We need a small pneumatic parallel gripper with a long stroke for its size. Our customers build assembly cells and pick moulded and turned parts up to 0.5 kg, in sizes that vary too much for short-stroke grippers. Each cell has one switched air line per gripper, 2.5 to 8 bar. Air must close the jaws, and venting must open them. Each jaw has to travel 9 mm and grip with 69.7 N at 6 bar. Close in under 0.1 s, open in under 0.2 s, repeat within 0.05 mm and last five million cycles. The cells are clean and indoors, sometimes humid, up to 60 °C, with no chips or coolant.

It has to fit hardware people already own. Fingers clamp to an 8 mm square upright with two M4 screws 9 mm apart, driven along the travel. The uprights' facing sides are 34 mm apart open and 16 mm closed. Each jaw must stand 73.5 N straight down and 45 N sideways at the middle of the finger screws. Brackets use two M5 bolts 32 mm apart through the broad side, or two M5 in the end away from the jaws, on a 32 by 16 mm diagonal. Some also use two 4 mm locating pins 16 mm apart on a narrow side. Air fittings are M5. Position switches are the usual slide-in ones, 4 mm round or for a size 8 T-slot. Without fingers and fittings it must stay inside 70 x 30 x 110 mm and under 300 g, because it rides on light arms.

We expect to sell 2,000 a year and it should cost us no more than about €100 to make. We're a normal automation-components firm: general machining, grinding and assembly here, and regular suppliers for castings, plastics, profiles, pressings, springs, heat treatment and coatings.

The designer's answer:

## What one air line has to do

Air closes the jaws and a spring opens them. The piston must therefore beat the spring at every pressure from 2.5 bar up, and the spring must beat the seals alone. The hardest load on the mechanism comes at 8 bar with the jaws nearly closed. The hardest load on the guide is the same grip, applied at the middle of the finger screws.

## Turning a piston stroke into two jaw strokes

One cylinder stands upright under the jaws, so both jaws share one piston and stay in step. A 45° wedge could drive them. With friction of 0.1 on its faces it passes on about 82%, so it needs 2 × 69.7 / 0.82 = 170 N net and a bore near 22 mm. That is no standard cylinder bore, and it uses up room in thickness.

Two L-shaped levers lose less, about 7% by estimate when greased. Each pivots 13.7 mm from the piston's axis and reaches 12.3 mm up to a ball tip in the jaw. A swing of 21.5° each way gives 2 × 12.3 × sin 21.5° = 9 mm. The piston travels 10.8 mm.

## The bore and the spring

At mid-stroke the jaws need 2 × 69.7 × 12.3 / 13.7 / 0.93 = 135 N. The spring takes about 15.5 N and the seals about 5 N. At 0.6 MPa that asks for 259 mm². Pulling the piston down closes the jaws, so air acts on the rod side, and an 8 mm rod costs 50 mm². A 20 mm bore leaves 264 mm²: 158 N at 6 bar and 211 N at 8 bar.

The spring sits below the piston, in pockets of the piston and the end cap. It has 0.9 mm wire, eight active coils and 0.68 N/mm. From 40.5 mm free it gives 12 N at 22.8 mm, open, and 19.4 N at 12 mm, closed. Such a light spring rules out O-rings as sliding seals, so piston and rod have lip seals. At 2.5 bar the piston pulls 66 N and still closes the jaws.

## Two levers in one rod head

The levers are one part used twice. Each fork is 1.9 mm wide and lies to one side, so the two pass each other in a 4.4 mm slot in the rod, on one 2.5 mm pin. At 8 bar, nearly closed, each fork takes 103 N and each tip gives 150 N before friction. The 2.6 mm neck then sees 139 N × 2.9 mm / 1.73 mm³ = 233 MPa. The lower prong carries the grip and peaks near 440 MPa by estimate.

The levers are 420 stainless, hardened to 50 HRC. At 4,000 a year a mould for metal powder is hard to pay back, and bore and ball need grinding anyway. They are milled from flat bar, with neck and ball turned. The fork slot is milled to size with 0.1 mm of play and left unground, for the cost aim.

## Keeping the jaws stiff and free

The grip acts 14.8 mm above the guide. A plain slide would need a couple of about 63 N over 13.5 mm of its base. At friction 0.1 that costs 12.5 N and leaves about 57 N of grip. So each jaw runs on two rows of six loose 2.5 mm balls. The balls roll half as far as the jaw, 4.5 mm, and each row has 5.2 mm spare.

At 8 bar, nearly closed, the lever tip pushes 15.5 mm below the grip, so the moment is 150 N × 15.5 mm = 2.3 Nm. With a row bunched, its end ball carries 67 N upright, or 87 N along its contact at 40°. Raceways that wrap the balls, 1.3 mm in radius, keep the pressure near 2,200 MPa by estimate; about 3,900 would dent them. Rail and jaws are 420 at 55 HRC, milled, hardened and form ground. Stainless suits an open guide in humid air. Balls picked from gauges 1 µm apart take out the play.

The rail's length follows from the jaws: half the 0.4 mm gap between closed jaws, 20.2 mm of base, two 1 mm end plates, 9 mm of travel and 0.1 mm at the end make 31.5 mm a side, 63 mm in all. The 8,000 end plates a year are stamped from 304.

## A body that comes out of a die

Switch slots run the whole height: two round ones in each broad face and a T-slot in each narrow one. Milling them from bar would cost time on every piece. An extruded 6063-T6 profile brings them along, and 2,000 bodies use 128 m a year plus saw cuts. That serves the cost aim. The bar is sawn, milled, bored, honed and anodised. The thinnest wall between bore and switch slot is 1.8 mm, which at 8 bar sees 0.8 × 10 / 1.8 = 4.4 MPa.

Rod, piston, rod cover and end cap are turned: the rod from free-cutting 303, the others from 6061-T6. An acetal bush guides the rod and an acetal ring the piston. If one jaw takes all the force at 8 bar, the open position loads the bush hardest, with about 170 N, or 4 MPa.

## Air, stops and switches

The front M5 port feeds the rod side through a 0.7 mm orifice, which slows the landing on any valve. The rear port lets the spring chamber breathe through a drilled duct. Opening ends on a polyurethane bumper. Closing ends when the piston's skirt meets the cap. A ring magnet on the piston works the customer's switches. Their leads and the supply hose are the only lines, unless the exhaust gets a hose instead of a silencer.

## Building it and opening it again

The rod cover is pressed up to a shoulder, and air holds it there. The rod comes from above and the piston from below, joined by an M3 screw. Spring, cap and retaining ring follow. The fork slides over the rod pin, then the pivot pin locks the lever. The guide is built apart with its balls, lowered over two dowels and held by four M3 screws. For service, the retaining ring frees the cap and spring, and the four screws free the guide.

## Check against the brief

- Size: met, 63 × 26.5 × 96 mm within 70 × 30 × 110 mm.
- Mass: met, 261 g against a limit of 300 g.
- Travel and finger spacing: narrowly missed. The sizes give 9 mm a jaw, 34 to 16 mm, but play in fork, pivot and pocket takes 0.1 to 0.2 mm of the travel. The piston needs a longer stroke to win this back, but its seal groove already stops 0.03 mm above the ramp at the bore's lower end. How much longer has to be worked out, with a new layout of piston and bore, and the rail may grow with it.
- Grip at 6 bar: to be tested. The estimate is 79 N open and 97 N closed. It is lowest shortly before mid-stroke, where each jaw gets 0.545 of the piston's force: (158 − 14 − 5) N × 0.545 × 0.93 = 70 N, barely over the target. A spring 3 mm longer when free would leave about 69 N there, just under it. The margin is too small to rely on until the drag of seals and levers is measured.
- 0.5 kg: to be tested with the grip at 6 bar. With friction 0.15 and a factor of 4 it needs 65 N a jaw. At 2.5 bar a jaw gives only about 24 N, so heavy parts need the higher pressure. A pressure switch must stop the arm from lifting 0.5 kg below 6 bar.
- Supply of 2.5 to 8 bar: met in force, since 66 − 19 − 5 = 42 N is left at 2.5 bar with the jaws closed, and more at 8 bar; sealing to be tested.
- Times: to be tested. Estimates at 6 bar are 68 ms to grip and up to 178 ms to open; closing is slower at 2.5 bar and opening at 8 bar. Both must be worked out before release, and the orifice widened if either runs over. The spring that is 3 mm longer would open in 157 ms, but this one has 7 N instead of 9 N left over the seals at the open end: 157 × √(9 / 7) = 178 ms.
- Jaw loads: to be tested; both load the balls less than the grip at 8 bar.
- Repeatability: to be tested; it rests on the ball preload.
- Five million cycles: to be tested. The spring wire reaches about 810 MPa, near its limit. Its fatigue life between 500 and 810 MPa has to be calculated first, and so has the lever prong's.
- 60 °C and humidity: to be tested; nitrile, acetal, stainless and anodised parts are chosen for it. The spring and retaining ring are spring steel, which rusts when bare, so both have a zinc-flake coating.
- Fingers, bolts, pins, fittings and switches: met, with 8 mm uprights and M4 threads 9 mm apart, M5 threads 32 mm apart and on the 32 × 16 mm diagonal, 4 mm holes 16 mm apart, M5 ports, and slots for 4 mm round and size 8 switches.
- €100: not costed; suppliers' prices and shop hours are still needed. The profile, like levers, stamped plates, unground fork slots and standard bought parts serve it.

Loss of air drops the work, and that can't stay: the line needs a non-return valve ahead of a switching valve that keeps its position without power, and the cell a guard in case the hose tears. How long the seals then hold the grip must be tested. Each gripper comes with a manual that demands these valves, the guard and the pressure switch, since only the cell's builder can fit them. The longer piston stroke isn't in the model below yet, and it holds up the release.

Some other weak spots remain. A part fixed off centre puts both jaws' force on one lever and doubles its stress, to about 880 MPa in the prong at 8 bar, so the part or the gripper must be free to float. The manual must demand that too, and whether customers can do it is still to be asked. The guide has no dust cover; clean cells without chips need none. The closing stop has no buffer, so an empty close at 8 bar with heavy fingers hits hardest. That blow is still to be calculated, and the cap needs a buffer if it proves too hard. Only the lever tips hold the jaws in, so a guide that is lifted off must be kept together. The rail's counterbores leave 0.6 mm behind the raceways; the stress there under the end ball is open, and may call for smaller counterbores. The 21 mm recess in the bottom has only 0.5 mm of straight wall, so bolts or pins must locate the gripper.

design.py (build123d, millimetres) builds the pieces and their assembly, and ends with product, the parts list, where each made piece names the folder of its shop programs. Its other words: bodies: what moves as one, the first standing still; joins: how the copies of a body hold; joints: a tree, each at 0 in the pose drawn; flexible: thin and springy; stops: copies that meet at the end of a range; loops: pins that close a linkage; springs: their two ends; cables: drawn only; order: each copy with the way it comes from, and how far; show: about six seconds of the product at work; stands: false if it is held, hung or bolted down; mounted: what a wall, door or bench holds; along: threaded on before the wire is fixed; yearly: how many are made in a year; spec: the ratings, loads, sizes and flows of such a product; turn: leaves its place by turning; drives: what moves each axis; tools: tool points with their payload.

FILE: design.py
from math import asin, cos, degrees, isclose, radians, sin, sqrt, tan

from build123d import *


# Threads and holes
PITCH = {1.6: 0.35, 2.5: 0.45, 3: 0.5, 4: 0.7, 5: 0.8}
CORE = {1.6: 1.25, 2.5: 2.05, 3: 2.5, 4: 3.3, 5: 4.2}
DRILL_POINT = 140
LEAD_IN = 0.3
EDGE_BREAK = 0.15
RAMP_L = 1.5

# Body: the extruded section
BODY_W, BODY_T, BODY_H = 40.5, 26, 64
BEVEL_W, BEVEL_DEPTH, BEVEL_R, CORNER_R = 1.75, 0.5, 5, 0.4
C_SLOT_X, C_SLOT_D, C_SLOT_MOUTH, C_SLOT_SINK, LIP_R = 8.5, 4.2, 3.2, 2, 0.2  # C-slot for 4 mm round cylinder switches
STEP_W, STEP_DEPTH = 9.2, 1.3
T_NECK_W, T_NECK_DEPTH, T_SLOT_W, T_SLOT_DEPTH = 5.3, 3.4, 6.5, 7  # T-slot for size 8 cylinder switches

# Body: cylinder and lever room
BORE_D, BORE_TOP, COVER_SEAT_D, COVER_TOP = 20, 41.5, 19, 47.5  # the bore is honed to H8, Ra 0.4
SEAT_D, SEAT_DEPTH = 21, 8.7  # cap seat and centring recess
RING_GROOVE_D, RING_GROOVE_W, RING_Z = 22, 1.1, 2  # groove to DIN 472 for a 21 mm bore
ROOM_D = 9  # it just passes the rod head, and leaves each dowel a wall of 2.9 all round
RELIEF_D, RELIEF_TOP = 16, 49.5  # over the rod cover, open to the well
SLOT_W, SLOT_FLOOR = 6.5, 51
WELL_L, WELL_FLOOR = 22, 48.5  # the forks dip into it as the jaws close
PIVOT_D, PIVOT_X, PIVOT_Z = 4, 13.7, 59.5

# Body: ports and mounting
MOUNT_M, MOUNT_X, MOUNT_Z = 5, 16, 48.5
PORT_M, PORT_Y, PORT_Z, SPOT_FACE_D = 5, 7, 40.5, 8  # M5 x 0.8 to ISO 261, for a push-in fitting with a sealing ring
SPOT_FACE_SKIM = 0.1  # measured from the step's extruded floor, so that the sealing ring seats on cut metal all round
PORT_THREAD, PORT_DRILLED = 5, 7.5  # from the spot face
ORIFICE_D, ORIFICE_L = 0.7, 5.5  # from the supply port's floor; it throttles both strokes, so that the jaws land softly on any valve
LOCATOR_D, LOCATOR_Y, LOCATOR_Z = 4, 8, 27
LOCATOR_DEPTH = 4
RECESS_H, RECESS_R = 6.3, 0.2
DUCT_D, DUCT_X, PLUG_D, PLUG_Z = 3.4, -12, 3.5, 2.5  # exhaust duct, shut at the bottom by a pressed ball
VENT_D, VENT_Z, VENT_RISE, VENT_L = 1.6, 8.5, 45, 4  # from the cap seat up into the duct, clear of both seals' ways; it points out through the bore's mouth
FOOT_Y, FOOT_THREAD, FOOT_DRILLED = 8, 10, 12.5
REAM_STOCK, REAM_RUNOUT = 0.2, 1

# Rail and its fastening
RAIL_L, RAIL_W, RAIL_H, RAIL_CORNER_R = 63, 26.5, 9.5, 0.3
CHANNEL_W, CHANNEL_DEPTH = 9, 4.2
WINDOW_W, WINDOW_L = 5, 14
SCREW_M, SCREW_X, SCREW_Y, SCREW_HOLE_D = 3, 18, 9.5, 3.4
SCREW_L, SCREW_THREAD, SCREW_DRILLED = 12, 7, 8.5
COUNTERBORE_D, COUNTERBORE_DEPTH = 6.5, 3.2
DOWEL_D, DOWEL_L, DOWEL_X, DOWEL_Y, DOWEL_SUNK = 3, 10, 2.4, 8.6, 5  # they lead the rail 2 before the lever tips reach the jaws
DOWEL_HOLE_DEPTH = 5.5
SET_SCREW_M, SET_SCREW_L, SET_SCREW_KEY, SET_RELIEF_DEPTH = 2.5, 3, 1.3, 1
PRESS, SLIP, RUN = 0.02, 0.02, 0.04  # interference and play on the diameter

# Ball guide
BALL_D, BALLS_A_ROW = 2.5, 6  # a row leaves 5.2 of its track free and rolls 4.5
BALL_Y, RACE_SINK = 4.4, 1.8
# Gothic arch: each flank is an arc of 0.52 ball diameters, which the ball touches at RACE_ANGLE from upright.
# The end balls bear 2200 MPa in the hardest grip, and 2900 MPa with fingers 20 longer; 3900 would dent the flanks.
RACE_R, RACE_ANGLE = 1.3, 40
FEED_D, FEED_Y = 3.8, 4.9  # countersink that leads the balls into a jaw's raceway, 0.3 on the flanks

# Jaws and end plates
STROKE, OPEN_GAP = 9, 34
POST, JAW_W, JAW_H, ROOT_R = 8, 8, 26.2, 0.5
BASE_IN, BASE_OUT, BASE_H, JAW_LIFT = 10.8, 9.4, 5, 0.5
FINGER_M, FINGER_EDGE, FINGER_PITCH = 4, 5, 9
POCKET_D, POCKET_DEPTH, POCKET_LEAD = 4.5, 4.2, 0.6
PLATE_T, LOBE_R, LOBE_Y, LOBE_FILLET, PLATE_CORNER_R = 1, 1, 4.1, 0.5, 0.2
PLATE_M, PLATE_SCREW_Y, PLATE_HOLE_D, PLATE_SINK_D, PLATE_HEAD_D, PLATE_HEAD_H = 1.6, 2, 2.2, 3.6, 3, 1  # ISO 7046
PLATE_SCREW_L, PLATE_THREAD, PLATE_DRILLED = 4, 3.7, 4.6

# Levers
ARM, TIP_D, TIP_FLAT = 12.3, POCKET_D - RUN, 1.1
NECK_D, NECK_Z, NECK_R, CONE_D, SHOULDER_Z = 2.6, 9.4, 1, 4.4, 3.4
HUB_D, HUB_W, BOSS_D, WEB_W, WEB_END = 7, 6.3, 6.4, 4.7, 7.2
FORK_DROP, FORK_ROOT, FORK_END, FORK_BACK, FORK_TIP_H = 4.9, 12.6, 17.6, 3.7, 4.8
BELLY_X, BELLY_DROP, WAIST_X = 11.7, 9.7, 5.5  # the lower prong carries the grip: 2.7 deep behind the slot
FORK_W, FORK_GAP, FORK_PLAY, KNEE_R, FORK_TIP_R = 1.9, 0.3, 0.1, 4, 0.5

# Rod, piston and what they carry
ROD_D, ROD_PLAY, ROD_SLOT_W, ROD_SLOT_DEPTH = 8, 0.03, 4.4, 7.6  # ground to f8, Ra 0.2
ROD_PIN_D, ROD_PIN_L, ROD_PIN_EDGE = 2.5, 8, 3
PILOT_D, PILOT_L, PILOT_LEAD_L, PILOT_DEPTH = 5, 4.2, 0.7, 3.2
PISTON_SCREW_L, ROD_THREAD, ROD_DRILLED = 10, 9, 10.5
SEAL_LEAD_L, SEAL_LEAD = 1, 0.35
PISTON_D, PISTON_LAND, SPRING_POCKET = 19.6, 1, 7
GUIDE_BORE, GUIDE_H, GUIDE_GROOVE_W, GUIDE_PLAY, GUIDE_GAP = 17, 2.5, 2.6, 0.08, 1.5
MAGNET_D, MAGNET_BORE, MAGNET_H, MAGNET_PLAY = 18, 12, 3, 0.2
WASHER_D, WASHER_BORE, WASHER_T = 15, 5.3, 1.2  # DIN 9021 size 5
BUMPER_D, BUMPER_BORE, BUMPER_T = 14, 7.5, 1

# Rod cover, end cap, spring and seals
COVER_H, NOSE_D, COVER_PRESS, COVER_BORE, COVER_LAND = 13.5, 16, 0.04, 8.3, 1
DISH_D, DISH_DEPTH = 14.5, 1.7  # room for the forks in the cover's top
BUSH_D, BUSH_L, BUSH_PRESS = 10, 5, 0.08  # ISO 3547 sleeve as sold; its H7 seat closes the bore by this oversize, to E10
CAP_H, CAP_PLAY, CAP_FLOOR, CAP_RIM_H, CAP_LAND, CAP_NOSE_D = 6, 0.08, 1, 4.6, 0.8, 17
RING_T, RING_BORE, RING_GAP, RING_LUG_D, RING_EYE_D = 1, 18.2, 3, 4, 2
SPRING_D, SPRING_WIRE, SPRING_COILS, SPRING_FREE, SPRING_SEAT_D = 11.6, 0.9, 8, 40.5, 12.4  # the pockets leave the coils room to swell
PISTON_GROOVE_D, ROD_GROOVE_D, CUP_GROOVE_W = 14, 13, 3  # the sliding seals are lip seals, whose light drag the spring overcomes
CUP_H, CUP_HEEL, CUP_LIP, CUP_FLARE = 2.55, 1.1, 0.6, 0.2
CORD, GROOVE_W, GROOVE_DEPTH = 1.5, 2, 1.2
COVER_SEAL_BORE, CAP_SEAL_BORE = 16.5, 18.5
PILOT_CORD, GLAND_D, GLAND_DEPTH = 1, 6.6, 1.3

# The linkage, with the jaws open
SWING = degrees(asin(STROKE / 2 / ARM))
PISTON_STROKE = 2 * PIVOT_X * tan(radians(SWING))
ROD_PIN_Z = PIVOT_Z - FORK_DROP / cos(radians(SWING)) + PISTON_STROKE / 2
TIP_X, TIP_Z = PIVOT_X + STROKE / 2, PIVOT_Z + ARM * cos(radians(SWING))
FLOOR_H, RACE_H = RAIL_H - CHANNEL_DEPTH, RAIL_H - RACE_SINK
JAW_X, JAW_Z = (OPEN_GAP + POST) / 2, BODY_H + FLOOR_H + JAW_LIFT
JAW_RACE_H = RACE_H - FLOOR_H - JAW_LIFT
POCKET_X = TIP_X - JAW_X
FORK_SLOT_W = ROD_PIN_D + FORK_PLAY

# Centre of a raceway's upper flank, from the ball's centre: (out of the raceway, downward)
RACE_CENTRE = tuple((RACE_R - BALL_D / 2) * f(radians(RACE_ANGLE)) for f in (sin, cos))

# The stack in the bore
COVER_Z = COVER_TOP - COVER_H
NOSE_H = BORE_TOP + RAMP_L - COVER_Z
ROD_Z = COVER_Z - BUMPER_T
ROD_L = ROD_PIN_Z + ROD_PIN_EDGE - ROD_Z
PISTON_Z = ROD_Z - WASHER_T
CAP_Z = RING_Z + RING_T
SPRING_Z = CAP_Z + CAP_FLOOR
MAGNET_HUB_H = MAGNET_H + MAGNET_PLAY  # the washer is clamped on the hub and only shuts the magnet in
PISTON_L = PISTON_Z - PISTON_STROKE - CAP_Z - CAP_H
SPRING_L = PISTON_Z - PISTON_L + SPRING_POCKET - SPRING_Z

# The bore's wall as (diameter, z): mouth, ring groove, cap seat, cylinder and rod cover seat
RING_TOP = RING_Z + RING_GROOVE_W
BORE_WALL = [(RING_GROOVE_D, 0), (SEAT_D, RAMP_L), (SEAT_D, RING_Z), (RING_GROOVE_D, RING_Z), (RING_GROOVE_D, RING_TOP), (SEAT_D, RING_TOP + RAMP_L),
             (SEAT_D, SEAT_DEPTH), (BORE_D, SEAT_DEPTH + RAMP_L), (BORE_D, BORE_TOP), (COVER_SEAT_D, BORE_TOP + RAMP_L), (COVER_SEAT_D, COVER_TOP)]

# The front port's way to the rod side
SPOT_FACE_DEPTH = STEP_DEPTH + SPOT_FACE_SKIM
ORIFICE_AT = (SPOT_FACE_DEPTH + PORT_DRILLED - BODY_W / 2, -PORT_Y, PORT_Z)

# The spring chamber's way to the rear port
DUCT = (DUCT_X, PORT_Y)
TO_DUCT = Vector(DUCT).normalized()
VENT_AT = TO_DUCT * SEAT_D / 2 + Vector(0, 0, VENT_Z)
VENT_WAY = TO_DUCT * cos(radians(VENT_RISE)) + Vector(0, 0, sin(radians(VENT_RISE)))

# Hole patterns
SIDES = (-1, 1)
SCREWS = [(i * SCREW_X, j * SCREW_Y) for i, j in ((-1, -1), (1, -1), (1, 1), (-1, 1))]
DOWELS = [(s * DOWEL_X, s * DOWEL_Y) for s in SIDES]
SET_SCREWS = [(s * PIVOT_X, -s * SCREW_Y) for s in SIDES]
FEET = [(s * MOUNT_X, s * FOOT_Y) for s in SIDES]
FINGER_HOLES = [JAW_H - FINGER_EDGE - k * FINGER_PITCH for k in range(2)]

UP = (Align.CENTER, Align.CENTER, Align.MIN)
DOWN = (Align.CENTER, Align.CENTER, Align.MAX)


def outline(corners):
    """A face through corners (x, y) or (x, y, radius)."""
    with BuildSketch(mode=Mode.PRIVATE) as face:
        with BuildLine():
            Polyline(*[c[:2] for c in corners], close=True)
        make_face()
        for x, y, radius in (c for c in corners if len(c) == 3):
            fillet(face.vertices().sort_by_distance((x, y, 0))[0], radius)
    return face.sketch


def turned(corners, mode=Mode.ADD):
    """Revolves the half section (radius, z) about Z."""
    revolve(Plane.XZ * outline(corners), Axis.Z, mode=mode)


def mouths(normal, *points):
    """The places of holes in a face that looks along normal."""
    return [Plane(origin=p, z_dir=normal) for p in points]


def drilled(places, d, depth):
    """Blind holes that end in the drill's point."""
    with Locations(*places):
        Cylinder(d / 2, depth, align=DOWN, mode=Mode.SUBTRACT)
        with Locations((0, 0, -depth)):
            Cone(0, d / 2, d / 2 / tan(radians(DRILL_POINT / 2)), align=DOWN, mode=Mode.SUBTRACT)


def chamfered(places, d, depth, lead=LEAD_IN):
    """Holes with a lead-in at the mouth."""
    with Locations(*places):
        Cylinder(d / 2, depth, align=DOWN, mode=Mode.SUBTRACT)
        Cone(d / 2, d / 2 + lead, lead, align=DOWN, mode=Mode.SUBTRACT)


def tapped(places, size, thread, depth, lead=EDGE_BREAK):
    drilled(places, CORE[size], depth)
    chamfered(places, size, thread, lead)


def reamed(places, d, depth, lead=LEAD_IN):
    drilled(places, round(d - REAM_STOCK, 1), depth + REAM_RUNOUT)
    chamfered(places, d, depth, lead)


def rims(part, d, z):
    """The round edges of diameter d at height z."""
    return [e for e in part.edges().filter_by(GeomType.CIRCLE) if isclose(2 * e.radius, d) and isclose(e.arc_center.Z, z)]


def body_section():
    """The extrusion's outside: bevelled corners, a stepped T-slot in each narrow face, two C-slots in each broad one."""
    x, y = BODY_W / 2, BODY_T / 2
    undercut = (T_SLOT_W - T_NECK_W) / 2
    quarter = [(x - T_SLOT_DEPTH, T_SLOT_W / 2, CORNER_R), (x - T_NECK_DEPTH - undercut, T_SLOT_W / 2), (x - T_NECK_DEPTH, T_NECK_W / 2),
               (x - STEP_DEPTH, T_NECK_W / 2, CORNER_R), (x - STEP_DEPTH, STEP_W / 2, CORNER_R), (x, STEP_W / 2, CORNER_R),
               (x, y - BEVEL_DEPTH, CORNER_R), (x - BEVEL_W, y, BEVEL_R)]
    with BuildSketch(mode=Mode.PRIVATE) as section:
        add(outline([(0, 0), (x - T_SLOT_DEPTH, 0), *quarter, (0, y)]))
        with Locations((C_SLOT_X, y - C_SLOT_SINK)):
            Circle(C_SLOT_D / 2, mode=Mode.SUBTRACT)
            Rectangle(C_SLOT_MOUTH, C_SLOT_D, align=(Align.CENTER, Align.MIN), mode=Mode.SUBTRACT)
        fillet([section.vertices().sort_by_distance((C_SLOT_X + s * C_SLOT_MOUTH / 2, y, 0))[0] for s in SIDES], LIP_R)
        mirror(about=Plane.YZ)
        mirror(about=Plane.XZ)
    return section.sketch


def make_body():
    x, y = BODY_W / 2, BODY_T / 2
    left, top, bottom = (-1, 0, 0), (0, 0, 1), (0, 0, -1)
    with BuildPart() as body:
        extrude(body_section(), BODY_H, dir=top)
        # Cap seat, cylinder bore, rod cover seat and ring groove
        turned([(0, 0), *[(d / 2, z) for d, z in BORE_WALL], (0, COVER_TOP)], Mode.SUBTRACT)
        # Relief for the forks, and room for the rod head
        with Locations((0, 0, COVER_TOP)):
            Cylinder(RELIEF_D / 2, RELIEF_TOP - COVER_TOP, align=UP, mode=Mode.SUBTRACT)
        chamfered(mouths(top, (0, 0, BODY_H)), ROOM_D, BODY_H - RELIEF_TOP)
        # Lever slot
        with Locations((0, 0, SLOT_FLOOR)):
            Box(BODY_W, SLOT_W, BODY_H - SLOT_FLOOR, align=UP, mode=Mode.SUBTRACT)
        # Well in the slot's floor
        with BuildSketch(Plane.XY.offset(WELL_FLOOR)):
            SlotOverall(WELL_L, SLOT_W)
        extrude(amount=SLOT_FLOOR - WELL_FLOOR, mode=Mode.SUBTRACT)
        # Pivot bores and mounting threads, through both broad faces
        for face in SIDES:
            chamfered(mouths((0, face, 0), *[(s * PIVOT_X, face * y, PIVOT_Z) for s in SIDES]), PIVOT_D + SLIP, y, EDGE_BREAK)
            chamfered(mouths((0, face, 0), *[(s * MOUNT_X, face * y, MOUNT_Z) for s in SIDES]), MOUNT_M, y)
        # Two air ports on spot faces: supply in front, exhaust behind
        ports = mouths(left, *[(SPOT_FACE_DEPTH - x, s * PORT_Y, PORT_Z) for s in SIDES])
        with Locations(*ports):
            Cylinder(SPOT_FACE_D / 2, SPOT_FACE_DEPTH, align=UP, mode=Mode.SUBTRACT)
        tapped(ports, PORT_M, PORT_THREAD, PORT_DRILLED, LEAD_IN)
        # Orifice from the front port to the rod side
        drilled(mouths(left, ORIFICE_AT), ORIFICE_D, ORIFICE_L)
        # Duct and vent from the rear port to the spring side
        drilled(mouths(bottom, (*DUCT, 0)), DUCT_D, PORT_Z)
        chamfered(mouths(bottom, (*DUCT, 0)), DUCT_D, PLUG_Z)
        drilled(mouths(-VENT_WAY, VENT_AT - VENT_WAY * VENT_D), VENT_D, VENT_D + VENT_L)
        # Locating holes for 4 mm dowels, ISO 8734
        reamed(mouths(left, *[(-x, s * LOCATOR_Y, LOCATOR_Z) for s in SIDES]), LOCATOR_D, LOCATOR_DEPTH, EDGE_BREAK)
        # Recess through the front land of the far narrow face
        with BuildSketch(Plane.XZ):
            with Locations((x, PORT_Z)):
                RectangleRounded(2 * STEP_DEPTH, RECESS_H, RECESS_R)
        extrude(amount=y, mode=Mode.SUBTRACT)
        # Rail screws, pivot set screws and rail dowels
        tapped(mouths(top, *[(*p, BODY_H) for p in SCREWS]), SCREW_M, SCREW_THREAD, SCREW_DRILLED)
        chamfered(mouths(top, *[(*p, BODY_H) for p in SET_SCREWS]), SET_SCREW_M, BODY_H - PIVOT_Z, EDGE_BREAK)
        reamed(mouths(top, *[(*p, BODY_H) for p in DOWELS]), DOWEL_D - PRESS, DOWEL_SUNK)
        # Mounting threads in the bottom
        tapped(mouths(bottom, *[(*p, 0) for p in FEET]), MOUNT_M, FOOT_THREAD, FOOT_DRILLED, LEAD_IN)
    return body.part


def race_section():
    """The room of a ball row: two gothic arches, face to face."""
    with BuildSketch(mode=Mode.PRIVATE) as race:
        Circle(BALL_D)
        for centre in [(i * RACE_CENTRE[0], j * RACE_CENTRE[1]) for i in SIDES for j in SIDES]:
            with Locations(centre):
                Circle(RACE_R, mode=Mode.INTERSECT)
    return race.sketch


def make_rail():
    bottom, race = (0, 0, -1), race_section()
    with BuildPart() as rail:
        with BuildSketch():
            RectangleRounded(RAIL_L, RAIL_W, RAIL_CORNER_R)
        extrude(amount=RAIL_H)
        with Locations((0, 0, FLOOR_H)):
            Box(RAIL_L, CHANNEL_W, CHANNEL_DEPTH, align=UP, mode=Mode.SUBTRACT)
        underside, _, top = rail.faces().filter_by(Axis.Z).group_by(Axis.Z)
        chamfer(underside.edges() + top.edges(), EDGE_BREAK)
        # A raceway in each wall of the channel
        with BuildSketch(Plane.YZ):
            with Locations(*[(s * BALL_Y, RACE_H) for s in SIDES]):
                add(race)
        extrude(amount=RAIL_L / 2, both=True, mode=Mode.SUBTRACT)
        # Windows for the levers
        with BuildSketch():
            with Locations(*[(s * PIVOT_X, 0) for s in SIDES]):
                SlotOverall(WINDOW_L, WINDOW_W)
        extrude(amount=FLOOR_H, mode=Mode.SUBTRACT)
        floor = rail.faces().filter_by(Axis.Z).group_by(Axis.Z)[1][0]
        chamfer(floor.inner_wires().edges(), EDGE_BREAK)
        with Locations(*[(*p, RAIL_H) for p in SCREWS]):
            CounterBoreHole(SCREW_HOLE_D / 2, COUNTERBORE_D / 2, COUNTERBORE_DEPTH)
        chamfer(rims(rail, COUNTERBORE_D, RAIL_H), EDGE_BREAK)
        fillet(rims(rail, COUNTERBORE_D, RAIL_H - COUNTERBORE_DEPTH), ROOT_R)
        # Dowel holes, and reliefs over the set screws
        reamed(mouths(bottom, *[(*p, 0) for p in DOWELS]), DOWEL_D + RUN, DOWEL_HOLE_DEPTH)
        drilled(mouths(bottom, *[(*p, 0) for p in SET_SCREWS]), SCREW_HOLE_D, SET_RELIEF_DEPTH)
    return rail.part


JAW_OUTLINE = [(-BASE_IN, 0), (BASE_OUT, 0), (BASE_OUT, BASE_H), (POST / 2, BASE_H, ROOT_R), (POST / 2, JAW_H),
               (-POST / 2, JAW_H), (-POST / 2, BASE_H, ROOT_R), (-BASE_IN, BASE_H)]


def make_jaw():
    """Origin under the middle of the post; +X is outward."""
    race = race_section()
    with BuildPart() as jaw:
        extrude(Plane.XZ * outline(JAW_OUTLINE), JAW_W / 2, both=True)
        chamfer(jaw.faces().filter_by(Axis.Y).edges(), EDGE_BREAK)
        # Raceways
        with BuildSketch(Plane.YZ):
            with Locations(*[(s * BALL_Y, JAW_RACE_H) for s in SIDES]):
                add(race)
        extrude(amount=BASE_IN, both=True, mode=Mode.SUBTRACT)
        # Lead-ins at the end where the balls are fed
        with Locations(*mouths((1, 0, 0), *[(BASE_OUT, s * FEED_Y, JAW_RACE_H) for s in SIDES])):
            Cone(0, FEED_D / 2, FEED_D / 2, align=DOWN, mode=Mode.SUBTRACT)
        # Finger threads through the post, and plate threads in both ends
        for way, end in zip(SIDES, (-BASE_IN, BASE_OUT)):
            chamfered(mouths((way, 0, 0), *[(way * POST / 2, 0, z) for z in FINGER_HOLES]), FINGER_M, POST / 2, EDGE_BREAK)
            ends = mouths((way, 0, 0), *[(end, s * PLATE_SCREW_Y, BASE_H / 2) for s in SIDES])
            drilled(ends, CORE[PLATE_M], PLATE_DRILLED)
            with Locations(*ends):
                Hole(PLATE_M / 2, PLATE_THREAD)
        # Pocket for the lever's ball tip
        chamfered(mouths((0, 0, -1), (POCKET_X, 0, 0)), POCKET_D, POCKET_DEPTH, POCKET_LEAD)
        fillet(rims(jaw, POCKET_D, POCKET_DEPTH), ROOT_R)
    return jaw.part


def plate_outline():
    """The jaw's end with a lobe over each ball row; origin between the screws."""
    with BuildSketch(mode=Mode.PRIVATE) as plate:
        RectangleRounded(JAW_W, BASE_H, PLATE_CORNER_R)
        lobe_z = JAW_RACE_H - BASE_H / 2
        with Locations(*[(s * LOBE_Y, lobe_z) for s in SIDES]):
            Circle(LOBE_R)
        fillet([v for v in plate.vertices() if abs(v.Y - lobe_z) < LOBE_R and abs(v.X) < LOBE_Y], LOBE_FILLET)
    return plate.sketch


def make_end_plate():
    with BuildPart() as plate:
        extrude(plate_outline(), PLATE_T, dir=(0, 0, 1))
        with Locations(*[(s * PLATE_SCREW_Y, 0, PLATE_T) for s in SIDES]):
            CounterSinkHole(PLATE_HOLE_D / 2, PLATE_SINK_D / 2, counter_sink_angle=90)
    return plate.part


STUB_Z = ARM + TIP_FLAT + LEAD_IN  # the upright arm before it is turned
LEVER_OUTLINE = [(-WEB_W / 2, STUB_Z), (-WEB_W / 2, SHOULDER_Z, KNEE_R), (-FORK_ROOT, FORK_BACK - FORK_DROP),
                 (-FORK_END, FORK_TIP_H / 2 - FORK_DROP, FORK_TIP_R), (-FORK_END, -FORK_TIP_H / 2 - FORK_DROP, FORK_TIP_R),
                 (-BELLY_X, -BELLY_DROP, KNEE_R), (-WAIST_X, -HUB_D / 2, KNEE_R),
                 (HUB_D / 2, -HUB_D / 2, HUB_D / 2), (HUB_D / 2, SHOULDER_Z / 3, HUB_D / 2), (WEB_W / 2, SHOULDER_Z, KNEE_R), (WEB_W / 2, STUB_Z)]


def tip_points(d):
    """(radius, z) from the shoulder up to a ball of diameter d: cone, neck, both ends of the blend, rim of the flat."""
    reach = d / 2 + NECK_R
    out = NECK_D / 2 + NECK_R
    drop = sqrt(reach**2 - out**2)
    share = d / 2 / reach
    return [(CONE_D / 2, SHOULDER_Z), (NECK_D / 2, NECK_Z), (NECK_D / 2, ARM - drop), (out * share, ARM - drop * share),
            (sqrt(d**2 / 4 - TIP_FLAT**2), ARM + TIP_FLAT)]


def make_lever():
    """Origin on the pivot; the ball tip stands on +Z and the fork points to -X."""
    with BuildPart() as lever:
        extrude(Plane.XZ * outline(LEVER_OUTLINE), WEB_W / 2, both=True)
        split(bisect_by=Plane.XY.offset(SHOULDER_Z), keep=Keep.BOTTOM)
        # The fork lies to one side, so that two like levers pass each other in the rod head
        for y, side in ((FORK_GAP / 2, Align.MAX), (FORK_GAP / 2 + FORK_W, Align.MIN)):
            with Locations((-WEB_END, y, 0)):
                Box(FORK_END, WEB_W, 2 * FORK_END, align=(Align.MAX, side, Align.CENTER), mode=Mode.SUBTRACT)
        with BuildSketch(Plane.XZ):
            SlotCenterPoint((-FORK_END, -FORK_DROP), (-FORK_ROOT, -FORK_DROP), FORK_SLOT_W)
            with Locations((-FORK_END, -FORK_DROP)):
                RegularPolygon(FORK_SLOT_W / 2 + LEAD_IN, 4)
        extrude(amount=WEB_W, both=True, mode=Mode.SUBTRACT)
        # Hub and pivot bore
        Cylinder(BOSS_D / 2, HUB_W, rotation=(90, 0, 0))
        for s in SIDES:
            chamfered(mouths((0, s, 0), (0, s * HUB_W / 2, 0)), PIVOT_D + RUN, HUB_W / 2)
        # Tapered neck and flat-topped ball
        cone, neck, blend, ball, rim = tip_points(TIP_D)
        with BuildSketch(Plane.XZ):
            with BuildLine():
                Polyline(rim, (0, ARM + TIP_FLAT), (0, SHOULDER_Z), cone, neck, blend)
                TangentArc(blend, ball, tangent=(0, 1))
                ThreePointArc(ball, (TIP_D / 2, ARM), rim)
            make_face()
        revolve(axis=Axis.Z)
    return lever.part


def make_piston_rod():
    """Origin on the shoulder that clamps the washer."""
    r, pilot = (ROD_D - ROD_PLAY) / 2, (PILOT_D - SLIP) / 2
    with BuildPart() as rod:
        turned([(0, -PILOT_L), (pilot - SEAL_LEAD, -PILOT_L), (pilot, PILOT_LEAD_L - PILOT_L), (pilot, 0), (r - SEAL_LEAD, 0),
                (r, SEAL_LEAD_L), (r, ROD_L - SEAL_LEAD_L), (r - SEAL_LEAD, ROD_L), (0, ROD_L)])
        tapped(mouths((0, 0, -1), (0, 0, -PILOT_L)), SCREW_M, ROD_THREAD, ROD_DRILLED)
        with Locations((0, 0, ROD_L)):
            Box(ROD_D, ROD_SLOT_W, ROD_SLOT_DEPTH, align=DOWN, mode=Mode.SUBTRACT)
        chamfered(mouths((0, -1, 0), (0, -r, ROD_L - ROD_PIN_EDGE)), ROD_PIN_D - PRESS, ROD_D)
    return rod.part


def groove(inner_d, outer_d, z, width):
    """A seal groove, centred on z."""
    turned([(inner_d / 2, z - width / 2), (outer_d / 2, z - width / 2), (outer_d / 2, z + width / 2), (inner_d / 2, z + width / 2)], Mode.SUBTRACT)


GUIDE_Z = -MAGNET_HUB_H - PISTON_LAND - GUIDE_GROOVE_W / 2
PISTON_SEAL_Z = GUIDE_Z - GUIDE_GROOVE_W / 2 - PISTON_LAND - CUP_GROOVE_W / 2
ROD_SEAL_Z = COVER_LAND + CUP_GROOVE_W / 2
BUSH_Z = 2 * COVER_LAND + CUP_GROOVE_W
COVER_SEAL_Z = COVER_H - COVER_LAND - GROOVE_W / 2
CAP_SEAL_Z = CAP_RIM_H - CAP_LAND - GROOVE_W / 2


def make_piston():
    """Origin on the top of the magnet's hub; the skirt holds the spring and ends the closing stroke."""
    r, hub = PISTON_D / 2, (MAGNET_BORE - MAGNET_PLAY) / 2
    with BuildPart() as piston:
        turned([(0, -PISTON_L), (r - LEAD_IN, -PISTON_L), (r, LEAD_IN - PISTON_L), (r, -MAGNET_HUB_H - LEAD_IN), (r - LEAD_IN, -MAGNET_HUB_H),
                (hub, -MAGNET_HUB_H), (hub, -LEAD_IN), (hub - LEAD_IN, 0), (0, 0)])
        groove(GUIDE_BORE, BORE_D, GUIDE_Z, GUIDE_GROOVE_W)
        groove(PISTON_GROOVE_D, BORE_D, PISTON_SEAL_Z, CUP_GROOVE_W)
        # Seat for the rod's pilot with its seal, screw hole and spring pocket
        chamfered(mouths((0, 0, 1), (0, 0, 0)), GLAND_D, GLAND_DEPTH, EDGE_BREAK)
        Hole(PILOT_D / 2, PILOT_DEPTH)
        Hole(SCREW_HOLE_D / 2)
        chamfered(mouths((0, 0, -1), (0, 0, -PISTON_L)), SPRING_SEAT_D, SPRING_POCKET)
    return piston.part


def make_rod_cover():
    """Origin on the face of the nose, which the bumper meets. Only bush and seal touch the rod, and its slot stays above both."""
    r, bore, nose = (COVER_SEAT_D + COVER_PRESS) / 2, COVER_BORE / 2, NOSE_D / 2
    top, floor = (0, 0, 1), COVER_H - DISH_DEPTH
    with BuildPart() as cover:
        turned([(bore + LEAD_IN, 0), (nose - LEAD_IN, 0), (nose, LEAD_IN), (nose, NOSE_H), (r, NOSE_H), (r, COVER_H - LEAD_IN), (r - LEAD_IN, COVER_H),
                (bore, COVER_H), (bore, LEAD_IN)])
        chamfered(mouths(top, (0, 0, COVER_H)), DISH_D, DISH_DEPTH)
        chamfered(mouths(top, (0, 0, floor)), BUSH_D, floor - BUSH_Z)
        groove(COVER_SEAT_D - 2 * GROOVE_DEPTH, BORE_D, COVER_SEAL_Z, GROOVE_W)
        groove(ROD_D, ROD_GROOVE_D, ROD_SEAL_Z, CUP_GROOVE_W)
    return cover.part


def make_end_cap():
    """The nose stops the piston, and leaves a gallery open to the vent."""
    r, nose = (SEAT_D - CAP_PLAY) / 2, CAP_NOSE_D / 2
    with BuildPart() as cap:
        turned([(0, 0), (r - EDGE_BREAK, 0), (r, EDGE_BREAK), (r, CAP_RIM_H - EDGE_BREAK), (r - EDGE_BREAK, CAP_RIM_H), (nose, CAP_RIM_H),
                (nose, CAP_H - LEAD_IN), (nose - LEAD_IN, CAP_H), (0, CAP_H)])
        groove(SEAT_D - 2 * GROOVE_DEPTH, SEAT_D, CAP_SEAL_Z, GROOVE_W)
        chamfered(mouths((0, 0, 1), (0, 0, CAP_H)), SPRING_SEAT_D, CAP_H - CAP_FLOOR)
    return cap.part


def make_ring(d, bore, height):
    with BuildPart() as ring:
        Cylinder(d / 2, height, align=UP)
        Hole(bore / 2)
    return ring.part


def make_spring():
    return make_ring(SPRING_D, SPRING_D - 2 * SPRING_WIRE, SPRING_L)


def make_guide_ring():
    """Split, so that it opens over the piston's land; centred on the origin."""
    with BuildPart() as ring:
        with BuildSketch():
            Circle((BORE_D - GUIDE_PLAY) / 2)
            Circle(GUIDE_BORE / 2, mode=Mode.SUBTRACT)
            Rectangle(BORE_D, GUIDE_GAP, rotation=90, align=(Align.MIN, Align.CENTER), mode=Mode.SUBTRACT)
        extrude(amount=GUIDE_H / 2, both=True)
    return ring.part


def make_o_ring(bore, cord):
    with BuildPart() as ring:
        Torus((bore + cord) / 2, cord / 2)
    return ring.part


def make_lip_seal(bore, d):
    """A U-cup as sold, centred on the origin; its lips flare toward +Z, the side of the pressure."""
    inner, outer, top = bore / 2, d / 2, CUP_H / 2
    with BuildPart() as seal:
        turned([(inner + CUP_FLARE, -top), (outer - CUP_FLARE, -top), (outer + CUP_FLARE, top), (outer + CUP_FLARE - CUP_LIP, top),
                ((inner + outer) / 2, CUP_HEEL - top), (inner - CUP_FLARE + CUP_LIP, top), (inner - CUP_FLARE, top)])
    return seal.part


def make_retaining_ring():
    """DIN 472, as it sits in its groove."""
    lug_y = (RING_GAP + RING_LUG_D) / 2
    lug_x = sqrt(((SEAT_D - RING_LUG_D) / 2) ** 2 - lug_y**2)
    with BuildPart() as ring:
        with BuildSketch():
            Circle(RING_GROOVE_D / 2)
            Circle(RING_BORE / 2, mode=Mode.SUBTRACT)
            Rectangle(RING_GROOVE_D, 2 * lug_y, align=(Align.MIN, Align.CENTER), mode=Mode.SUBTRACT)
            with Locations(*[(lug_x, s * lug_y) for s in SIDES]):
                Circle(RING_LUG_D / 2)
                Circle(RING_EYE_D / 2, mode=Mode.SUBTRACT)
        extrude(amount=RING_T)
    return ring.part


def make_pin(d, length):
    """ISO 8734, centred on the origin."""
    with BuildPart() as pin:
        Cylinder(d / 2, length)
        chamfer(pin.edges().filter_by(GeomType.CIRCLE), LEAD_IN)
    return pin.part


def make_ball(d):
    with BuildPart() as ball:
        Sphere(d / 2)
    return ball.part


def make_cap_screw(length, head_d=5.5, head_h=3, key=2.5, socket=1.7):
    """ISO 4762, with a rounded head and a countersunk socket."""
    with BuildPart() as screw:
        Cylinder(head_d / 2, head_h, align=UP)
        Cylinder(SCREW_M / 2, length, align=DOWN)
        chamfer(rims(screw, SCREW_M, -length), LEAD_IN)
        fillet(rims(screw, head_d, head_h), LEAD_IN)
        with BuildSketch(Plane.XY.offset(head_h)):
            RegularPolygon(key / 2, 6, major_radius=False)
        extrude(amount=-socket, mode=Mode.SUBTRACT)
        with Locations((0, 0, head_h)):
            Cone(0, SCREW_M / 2, SCREW_M / 2, align=DOWN, mode=Mode.SUBTRACT)
    return screw.part


def make_plate_screw(cross=1.7, wing=0.45, recess=1):
    """ISO 7046; origin on the top of the head."""
    r, head = PLATE_M / 2, PLATE_HEAD_D / 2
    with BuildPart() as screw:
        turned([(0, 0), (0, -PLATE_SCREW_L), (r - EDGE_BREAK, -PLATE_SCREW_L), (r, EDGE_BREAK - PLATE_SCREW_L), (r, -PLATE_HEAD_H),
                (head, head - r - PLATE_HEAD_H), (head, 0)])
        for plane in (Plane.XZ, Plane.YZ):
            extrude(plane * outline([(-cross / 2, 0), (-wing / 2, -recess), (wing / 2, -recess), (cross / 2, 0)]), wing / 2, both=True, mode=Mode.SUBTRACT)
    return screw.part


def make_set_screw():
    """ISO 4026; origin on its top."""
    with BuildPart() as screw:
        Cylinder(SET_SCREW_M / 2, SET_SCREW_L, align=DOWN)
        chamfer(screw.edges().sort_by(Axis.Z)[0], LEAD_IN)
        with BuildSketch():
            RegularPolygon(SET_SCREW_KEY / 2, 6, major_radius=False)
        extrude(amount=-SET_SCREW_L / 2, mode=Mode.SUBTRACT)
    return screw.part

HANDS = (Rot(0, 0, 180), Rot(0, 0, 0))  # left, right
JAW_PLACES = [hand * Pos(JAW_X, 0, JAW_Z) for hand in HANDS]
PLATE_PLACES = [place * Plane((end, 0, BASE_H / 2), (0, way, 0), (way, 0, 0)).location for place in JAW_PLACES for way, end in zip(SIDES, (-BASE_IN, BASE_OUT))]
BALL_PITCH = (BASE_IN + BASE_OUT + BALL_D) / (BALLS_A_ROW + 1)
BALL_PLACES = [place * Pos((k + 1) * BALL_PITCH - BALL_D / 2 - BASE_IN, s * BALL_Y, JAW_RACE_H) for place in JAW_PLACES for k in range(BALLS_A_ROW) for s in SIDES]

if __name__ == "__main__":
    jaw, end_plate, lever, ball = make_jaw(), make_end_plate(), make_lever(), make_ball(BALL_D)
    rail_screw, plate_screw, set_screw = make_cap_screw(SCREW_L), make_plate_screw(), make_set_screw()
    pivot_pin, dowel = make_pin(PIVOT_D, BODY_T), make_pin(DOWEL_D, DOWEL_L)
    assembly = Compound(children=[
        Location((0, 0, 0)) * make_body(),  # Body-1
        Location((0, 0, BODY_H)) * make_rail(),  # Rail-1
        *[place * jaw for place in JAW_PLACES],  # Jaw
        *[place * end_plate for place in PLATE_PLACES],  # End plate
        *[place * Pos(s * PLATE_SCREW_Y, 0, PLATE_T) * plate_screw for place in PLATE_PLACES for s in SIDES],  # Plate screw
        *[place * ball for place in BALL_PLACES],  # Ball
        *[hand * Location((PIVOT_X, 0, PIVOT_Z), (0, SWING, 0)) * lever for hand in HANDS],  # Lever
        *[hand * Location((PIVOT_X, 0, PIVOT_Z), (90, 0, 0)) * pivot_pin for hand in HANDS],  # Pivot pin
        *[Location((*p, PIVOT_Z + PIVOT_D / 2 + SET_SCREW_L)) * set_screw for p in SET_SCREWS],  # Set screw
        *[Location((*p, BODY_H - DOWEL_SUNK + DOWEL_L / 2)) * dowel for p in DOWELS],  # Dowel
        *[Location((*p, BODY_H + RAIL_H - COUNTERBORE_DEPTH)) * rail_screw for p in SCREWS],  # Rail screw
        Location((0, 0, ROD_Z)) * make_piston_rod(),  # Piston rod-1
        Location((0, 0, ROD_PIN_Z), (90, 0, 0)) * make_pin(ROD_PIN_D, ROD_PIN_L),  # Rod pin-1
        Location((0, 0, ROD_Z)) * make_ring(BUMPER_D, BUMPER_BORE, BUMPER_T),  # Bumper-1
        Location((0, 0, PISTON_Z)) * make_ring(WASHER_D, WASHER_BORE, WASHER_T),  # Washer-1
        Location((0, 0, PISTON_Z - MAGNET_HUB_H)) * make_ring(MAGNET_D, MAGNET_BORE, MAGNET_H),  # Magnet-1
        Location((0, 0, PISTON_Z)) * make_piston(),  # Piston-1
        Location((0, 0, PISTON_Z + PISTON_SEAL_Z)) * make_lip_seal(PISTON_GROOVE_D, BORE_D),  # Piston seal-1
        Location((0, 0, PISTON_Z + GUIDE_Z)) * make_guide_ring(),  # Guide ring-1
        Location((0, 0, PISTON_Z - GLAND_DEPTH / 2)) * make_o_ring(PILOT_D, PILOT_CORD),  # Pilot seal-1
        Location((0, 0, SPRING_Z + SPRING_L), (180, 0, 0)) * make_cap_screw(PISTON_SCREW_L),  # Piston screw-1
        Location((0, 0, COVER_Z)) * make_rod_cover(),  # Rod cover-1
        Location((0, 0, COVER_Z + BUSH_Z)) * make_ring(BUSH_D + BUSH_PRESS, ROD_D + RUN + BUSH_PRESS, BUSH_L),  # Rod bush-1
        Location((0, 0, COVER_Z + ROD_SEAL_Z), (180, 0, 0)) * make_lip_seal(ROD_D, ROD_GROOVE_D),  # Rod seal-1
        Location((0, 0, COVER_Z + COVER_SEAL_Z)) * make_o_ring(COVER_SEAL_BORE, CORD),  # Cover seal-1
        Location((0, 0, SPRING_Z)) * make_spring(),  # Spring-1
        Location((0, 0, CAP_Z)) * make_end_cap(),  # End cap-1
        Location((0, 0, CAP_Z + CAP_SEAL_Z)) * make_o_ring(CAP_SEAL_BORE, CORD),  # Cap seal-1
        Location((0, 0, RING_Z)) * make_retaining_ring(),  # Retaining ring-1
        Location((*DUCT, PLUG_Z)) * make_ball(PLUG_D),  # Duct plug-1
    ])


def copies(name, first, last):
    return [f"{name}-{k}" for k in range(first, last + 1)]


def put(names, way, travel):
    return {"put": names, "from": way, "travel": travel}


def jaw_steps(k, s):
    """Jaw k, on side s, goes into the rail with its inner plate; the balls follow, and the outer plate shuts them in."""
    first_ball, first_screw = 2 * BALLS_A_ROW * (k - 1) + 1, 4 * k - 3
    return [{"group": f"jaw {k}", "steps": [{"put": [f"Jaw-{k}"]}, put([f"End plate-{2 * k - 1}"], [-s, 0, 0], 10),
                                            put(copies("Plate screw", first_screw, first_screw + 1), [-s, 0, 0], 10)]},
            put([f"@jaw {k}"], [s, 0, 0], 30),
            *[put(copies("Ball", first_ball + 2 * n, first_ball + 2 * n + 1), [s, 0, 0], 30) for n in range(BALLS_A_ROW)],
            put([f"End plate-{2 * k}"], [s, 0, 0], 10),
            put(copies("Plate screw", first_screw + 2, first_screw + 3), [s, 0, 0], 10)]


def fork_way(s):
    """Along the fork on side s, from the rod pin toward the hub."""
    return [s * cos(radians(SWING)), 0, -sin(radians(SWING))]


PAIR = [(1, "left", -1), (2, "right", 1)]
ABOVE, BELOW = [0, 0, 1], [0, 0, -1]
HARD_PIN = {"material": "hardened stainless steel", "finish": "stainless steel"}
NITRILE = {"material": "rubber NBR", "finish": "black rubber"}
ACETAL = {"material": "acetal (POM)", "finish": "dark grey plastic"}
GRIP_Z = JAW_Z + sum(FINGER_HOLES) / 2

product = {
    "name": "Pneumatic parallel gripper, size 20, long stroke, normally open",
    "yearly": 2000,
    "pieces": {
        "Body": {"folder": "body", "material": "aluminium 6063-T6", "finish": "anodised aluminium"},
        "Rail": {"folder": "rail", "material": "stainless steel 420", "finish": "stainless steel"},
        "Jaw": {"folder": "jaw", "material": "stainless steel 420", "finish": "stainless steel"},
        "Lever": {"folder": "lever", "material": "stainless steel 420", "finish": "stainless steel"},
        "End plate": {"folder": "end_plate", "material": "stainless steel 304", "finish": "stainless steel"},
        "Piston rod": {"folder": "piston_rod", "material": "stainless steel 303", "finish": "stainless steel"},
        "Piston": {"folder": "piston", "material": "aluminium 6061-T6", "finish": "anodised aluminium"},
        "Rod cover": {"folder": "rod_cover", "material": "aluminium 6061-T6", "finish": "anodised aluminium"},
        "End cap": {"folder": "end_cap", "material": "aluminium 6061-T6", "finish": "anodised aluminium"},
        "Spring": {"folder": "spring", "material": "spring steel", "finish": "steel"},  # zinc-flake coated
        "Ball": {"bought": "ISO3290 bearing ball 2.5 G5, 440C, in gauges 1 um apart", "grams": 0.063, **HARD_PIN},
        "Duct plug": {"bought": "BALL 3.5", "finish": "stainless steel"},
        "Piston screw": {"bought": "ISO4762 M3x10", "finish": "stainless steel"},
        "Rail screw": {"bought": "ISO4762 M3x12", "finish": "stainless steel"},
        "Set screw": {"bought": "ISO4026 M2.5x3", "finish": "stainless steel"},
        "Plate screw": {"bought": "ISO7046 M1.6x4 countersunk screw, cross recess", "material": "stainless steel 304", "finish": "stainless steel", "grams": 0.07,
                        "threads": [{"male": True, "d": PLATE_M, "pitch": PITCH[PLATE_M], "from": [0, 0, -PLATE_HEAD_H], "to": [0, 0, -PLATE_SCREW_L]}]},
        "Pivot pin": {"bought": "ISO8734 4x26 hardened dowel pin", "grams": 2.5, **HARD_PIN},
        "Rod pin": {"bought": "ISO8734 2.5x8 hardened dowel pin", "grams": 0.3, **HARD_PIN},
        "Dowel": {"bought": "ISO8734 3x10 hardened dowel pin", "grams": 0.55, **HARD_PIN},
        "Washer": {"bought": "DIN9021 large washer 5.3 x 15 x 1.2", "material": "stainless steel 304", "finish": "stainless steel", "grams": 1.45},
        "Magnet": {"bought": "bonded NdFeB ring magnet 18 x 12 x 3", "finish": "blackened steel", "grams": 2.5},
        "Bumper": {"bought": "polyurethane bumper washer 7.5 x 14 x 1", "material": "TPU", "finish": "#d9a441 plastic", "grams": 0.13},
        "Rod bush": {"bought": "ISO3547 polymer sleeve bush 8 x 10 x 5", "grams": 0.2, **ACETAL},
        "Guide ring": {"bought": "split piston guide ring 20 x 17 x 2.5", "grams": 0.3, "flexible": True, **ACETAL},
        "Piston seal": {"bought": "pneumatic piston lip seal (U-cup) 20 x 14 x 2.55", "grams": 0.4, **NITRILE},
        "Rod seal": {"bought": "pneumatic rod lip seal (U-cup) 8 x 13 x 2.55", "grams": 0.2, **NITRILE},
        "Cover seal": {"bought": "ORING 16.5x1.5", **NITRILE},
        "Cap seal": {"bought": "ORING 18.5x1.5", **NITRILE},
        "Pilot seal": {"bought": "ORING 5x1", **NITRILE},
        "Retaining ring": {"bought": "DIN472 21x1 internal circlip, zinc-flake coated", "material": "spring steel", "finish": "steel", "grams": 1, "flexible": True},
    },
    "bodies": {
        "housing": ["Body-1", "Rail-1"],
        "piston": ["Piston-1", "Piston rod-1", "Rod pin-1", "Bumper-1", "Washer-1", "Magnet-1", "Piston seal-1", "Guide ring-1", "Pilot seal-1", "Piston screw-1"],
        **{f"{hand} lever": [f"Lever-{k}"] for k, hand, s in PAIR},
        **{f"{hand} jaw": [f"Jaw-{k}", *copies("End plate", 2 * k - 1, 2 * k), *copies("Plate screw", 4 * k - 3, 4 * k),
                           *copies("Ball", 2 * BALLS_A_ROW * (k - 1) + 1, 2 * BALLS_A_ROW * k)] for k, hand, s in PAIR},
    },
    "joints": [
        {"name": "piston", "type": "slide", "on": "housing", "moves": "piston", "at": [0, 0, COVER_Z + BUSH_Z], "axis": BELOW, "range": [0, PISTON_STROKE]},
        *[{"name": f"{hand} lever", "type": "hinge", "on": "housing", "moves": f"{hand} lever", "at": [s * PIVOT_X, 0, PIVOT_Z], "axis": [0, -s, 0],
           "range": [0, 2 * SWING]} for k, hand, s in PAIR],
        *[{"name": f"{hand} jaw", "type": "slide", "on": "housing", "moves": f"{hand} jaw", "at": [s * JAW_X, 0, BODY_H + RACE_H], "axis": [-s, 0, 0],
           "range": [0, STROKE]} for k, hand, s in PAIR],
    ],
    "loops": [
        *[{"type": "slot", "between": [f"{hand} lever", "piston"], "at": [0, 0, ROD_PIN_Z], "axis": [0, 1, 0], "along": fork_way(s)} for k, hand, s in PAIR],
        *[{"type": "slot", "between": [f"{hand} jaw", f"{hand} lever"], "at": [s * TIP_X, 0, TIP_Z], "axis": [0, 1, 0], "along": ABOVE} for k, hand, s in PAIR],
    ],
    "stops": [{"joint": "piston", "at": 0, "between": ["Bumper-1", "Rod cover-1"]},
              {"joint": "piston", "at": PISTON_STROKE, "between": ["Piston-1", "End cap-1"]}],
    "springs": [{"copy": "Spring-1", "from": ["housing", [0, 0, SPRING_Z]], "to": ["piston", [0, 0, SPRING_Z + SPRING_L]]}],
    # 264 mm2 on the rod side: 158 N at 6 bar and 211 N at 8 bar, of which the spring takes 12 to 19.5 N.
    # It is single-acting: the air closes the jaws and the spring opens them.
    "drives": [{"joint": "piston", "by": ["Body-1", "Piston-1"], "rated": 158, "peak": 211, "speed": 200, "brake": False}],
    "tools": [{"on": f"Jaw-{k}", "at": [s * OPEN_GAP / 2, 0, GRIP_Z], "payload_kg": 0.25} for k, hand, s in PAIR],
    # Supply: air at 2.5 to 8 bar from the machine's 3/2 valve into the front M5 port; venting it opens the jaws.
    # The valve keeps its position without power and has a non-return valve ahead of it, so that the grip outlasts a failure.
    # The spring chamber breathes through the rear M5 port, which takes a silencer or an exhaust hose.
    # There is no electric rail: the user's 24 V switches slide into the slots and sense the piston's magnet.
    "cables": [],
    "order": [
        {"put": ["Body-1"]},
        put(["Duct plug-1"], BELOW, 10),
        {"group": "cover", "steps": [{"put": ["Rod cover-1"]}, put(["Rod bush-1"], ABOVE, 15), put(["Rod seal-1"], BELOW, 10), put(["Cover seal-1"], ABOVE, 10)]},
        put(["@cover"], BELOW, 50),
        {"group": "rod", "steps": [{"put": ["Piston rod-1"]}, put(["Rod pin-1"], [0, -1, 0], 20)]},
        put(["@rod"], ABOVE, 45),
        put(["Bumper-1"], BELOW, 45),
        put(["Washer-1"], BELOW, 45),
        {"group": "piston", "steps": [{"put": ["Piston-1"]}, put(["Piston seal-1"], BELOW, 10), put(["Guide ring-1"], ABOVE, 10),
                                      put(["Pilot seal-1"], ABOVE, 10), put(["Magnet-1"], ABOVE, 10)]},
        put(["@piston"], BELOW, 45),  # pushed straight in: the guide ring centres it before the seal's lip meets the ramp
        put(["Piston screw-1"], BELOW, 45),  # a blade holds the rod by its slot
        put(["Spring-1"], BELOW, 35),
        {"group": "cap", "steps": [{"put": ["End cap-1"]}, put(["Cap seal-1"], ABOVE, 10)]},
        put(["@cap"], BELOW, 15),
        put(["Retaining ring-1"], BELOW, 10),
        # Each fork slides level onto the rod pin, and the hub is then swung down to its pivot
        *[{"put": [f"Lever-{k}"], "turn": {"at": [0, 0, ROD_PIN_Z], "axis": [0, -s, 0], "angle": SWING}, "path": [[7 * s, 0, 0], [0, 0, 20]]} for k, hand, s in PAIR],
        put(copies("Pivot pin", 1, 2), [0, -1, 0], 30),
        put(copies("Set screw", 1, 2), ABOVE, 10),
        put(copies("Dowel", 1, 2), ABOVE, 10),
        # Rail and jaws are measured over their raceways, and each jaw gets the gauge of ball that is 1 to 2 um tight.
        # This preload takes out all play, and keeps the jaws flush with the rail's ends while the guide is lowered.
        {"group": "guide", "steps": [{"put": ["Rail-1"]}, *[step for k, hand, s in PAIR for step in jaw_steps(k, s)]]},
        put(["@guide"], ABOVE, 20),
        put(copies("Rail screw", 1, 4), ABOVE, 40),
    ],
    "joins": [["Rod pin-1", "Piston rod-1", "press"], ["Bumper-1", "Piston rod-1", "press"], ["Rod cover-1", "Body-1", "press"],
              ["Dowel-1", "Body-1", "press"], ["Dowel-2", "Body-1", "press"], ["Retaining ring-1", "Body-1", "snap"],
              ["Rod bush-1", "Rod cover-1", "press"], ["Duct plug-1", "Body-1", "press"]],
    "stands": False,
    "mounted": ["Body-1"],  # bolted to an arm or slide
    "show": [{"move": {"piston": PISTON_STROKE}, "seconds": 1.5}, {"move": {"piston": 0}, "seconds": 2},
             {"move": {"piston": PISTON_STROKE}, "seconds": 0.8}, {"move": {"piston": 0}, "seconds": 1.5}],
    "spec": {
        "size": [RAIL_L, RAIL_W, JAW_Z + JAW_H],
        "grams": 261,
        "mates": [["Body-1", "M5"], ["Body-1", "holes 32"], ["Jaw-1", "M4"], ["Jaw-2", "M4"]],
        "work": [{"drive": "piston", "by": "fluid", "out": f"{hand} jaw", "travel": STROKE, "newtons": 139.4, "rated": 158} for k, hand, s in PAIR],
        "loads": [{"in": "Body-1", "bar": 8},
                  *[{"on": f"Jaw-{k}", "newtons": 73.5, "way": BELOW, "at": [s * JAW_X, 0, JAW_Z + JAW_H]} for k, hand, s in PAIR],
                  *[{"on": f"Jaw-{k}", "newtons": 45, "way": [0, 1, 0], "at": [s * JAW_X, -JAW_W / 2, GRIP_Z]} for k, hand, s in PAIR],
                  *[{"on": f"Jaw-{k}", "newtons": 150, "way": [s, 0, 0], "at": [s * OPEN_GAP / 2, 0, GRIP_Z]} for k, hand, s in PAIR]],  # the hardest grip: 8 bar, nearly closed
        "flows": [{"of": "air", "bar": 8, "in": [STEP_DEPTH + 1 - BODY_W / 2, -PORT_Y, PORT_Z], "out": [(NOSE_D + BORE_D) / 4, 0, PORT_Z], "bore": ORIFICE_D},
                  {"of": "air", "bar": 1, "in": [STEP_DEPTH + 1 - BODY_W / 2, PORT_Y, PORT_Z], "out": [(CAP_NOSE_D + BORE_D) / 4, 0, SEAT_DEPTH + RAMP_L], "bore": 1.5}],
    },
}
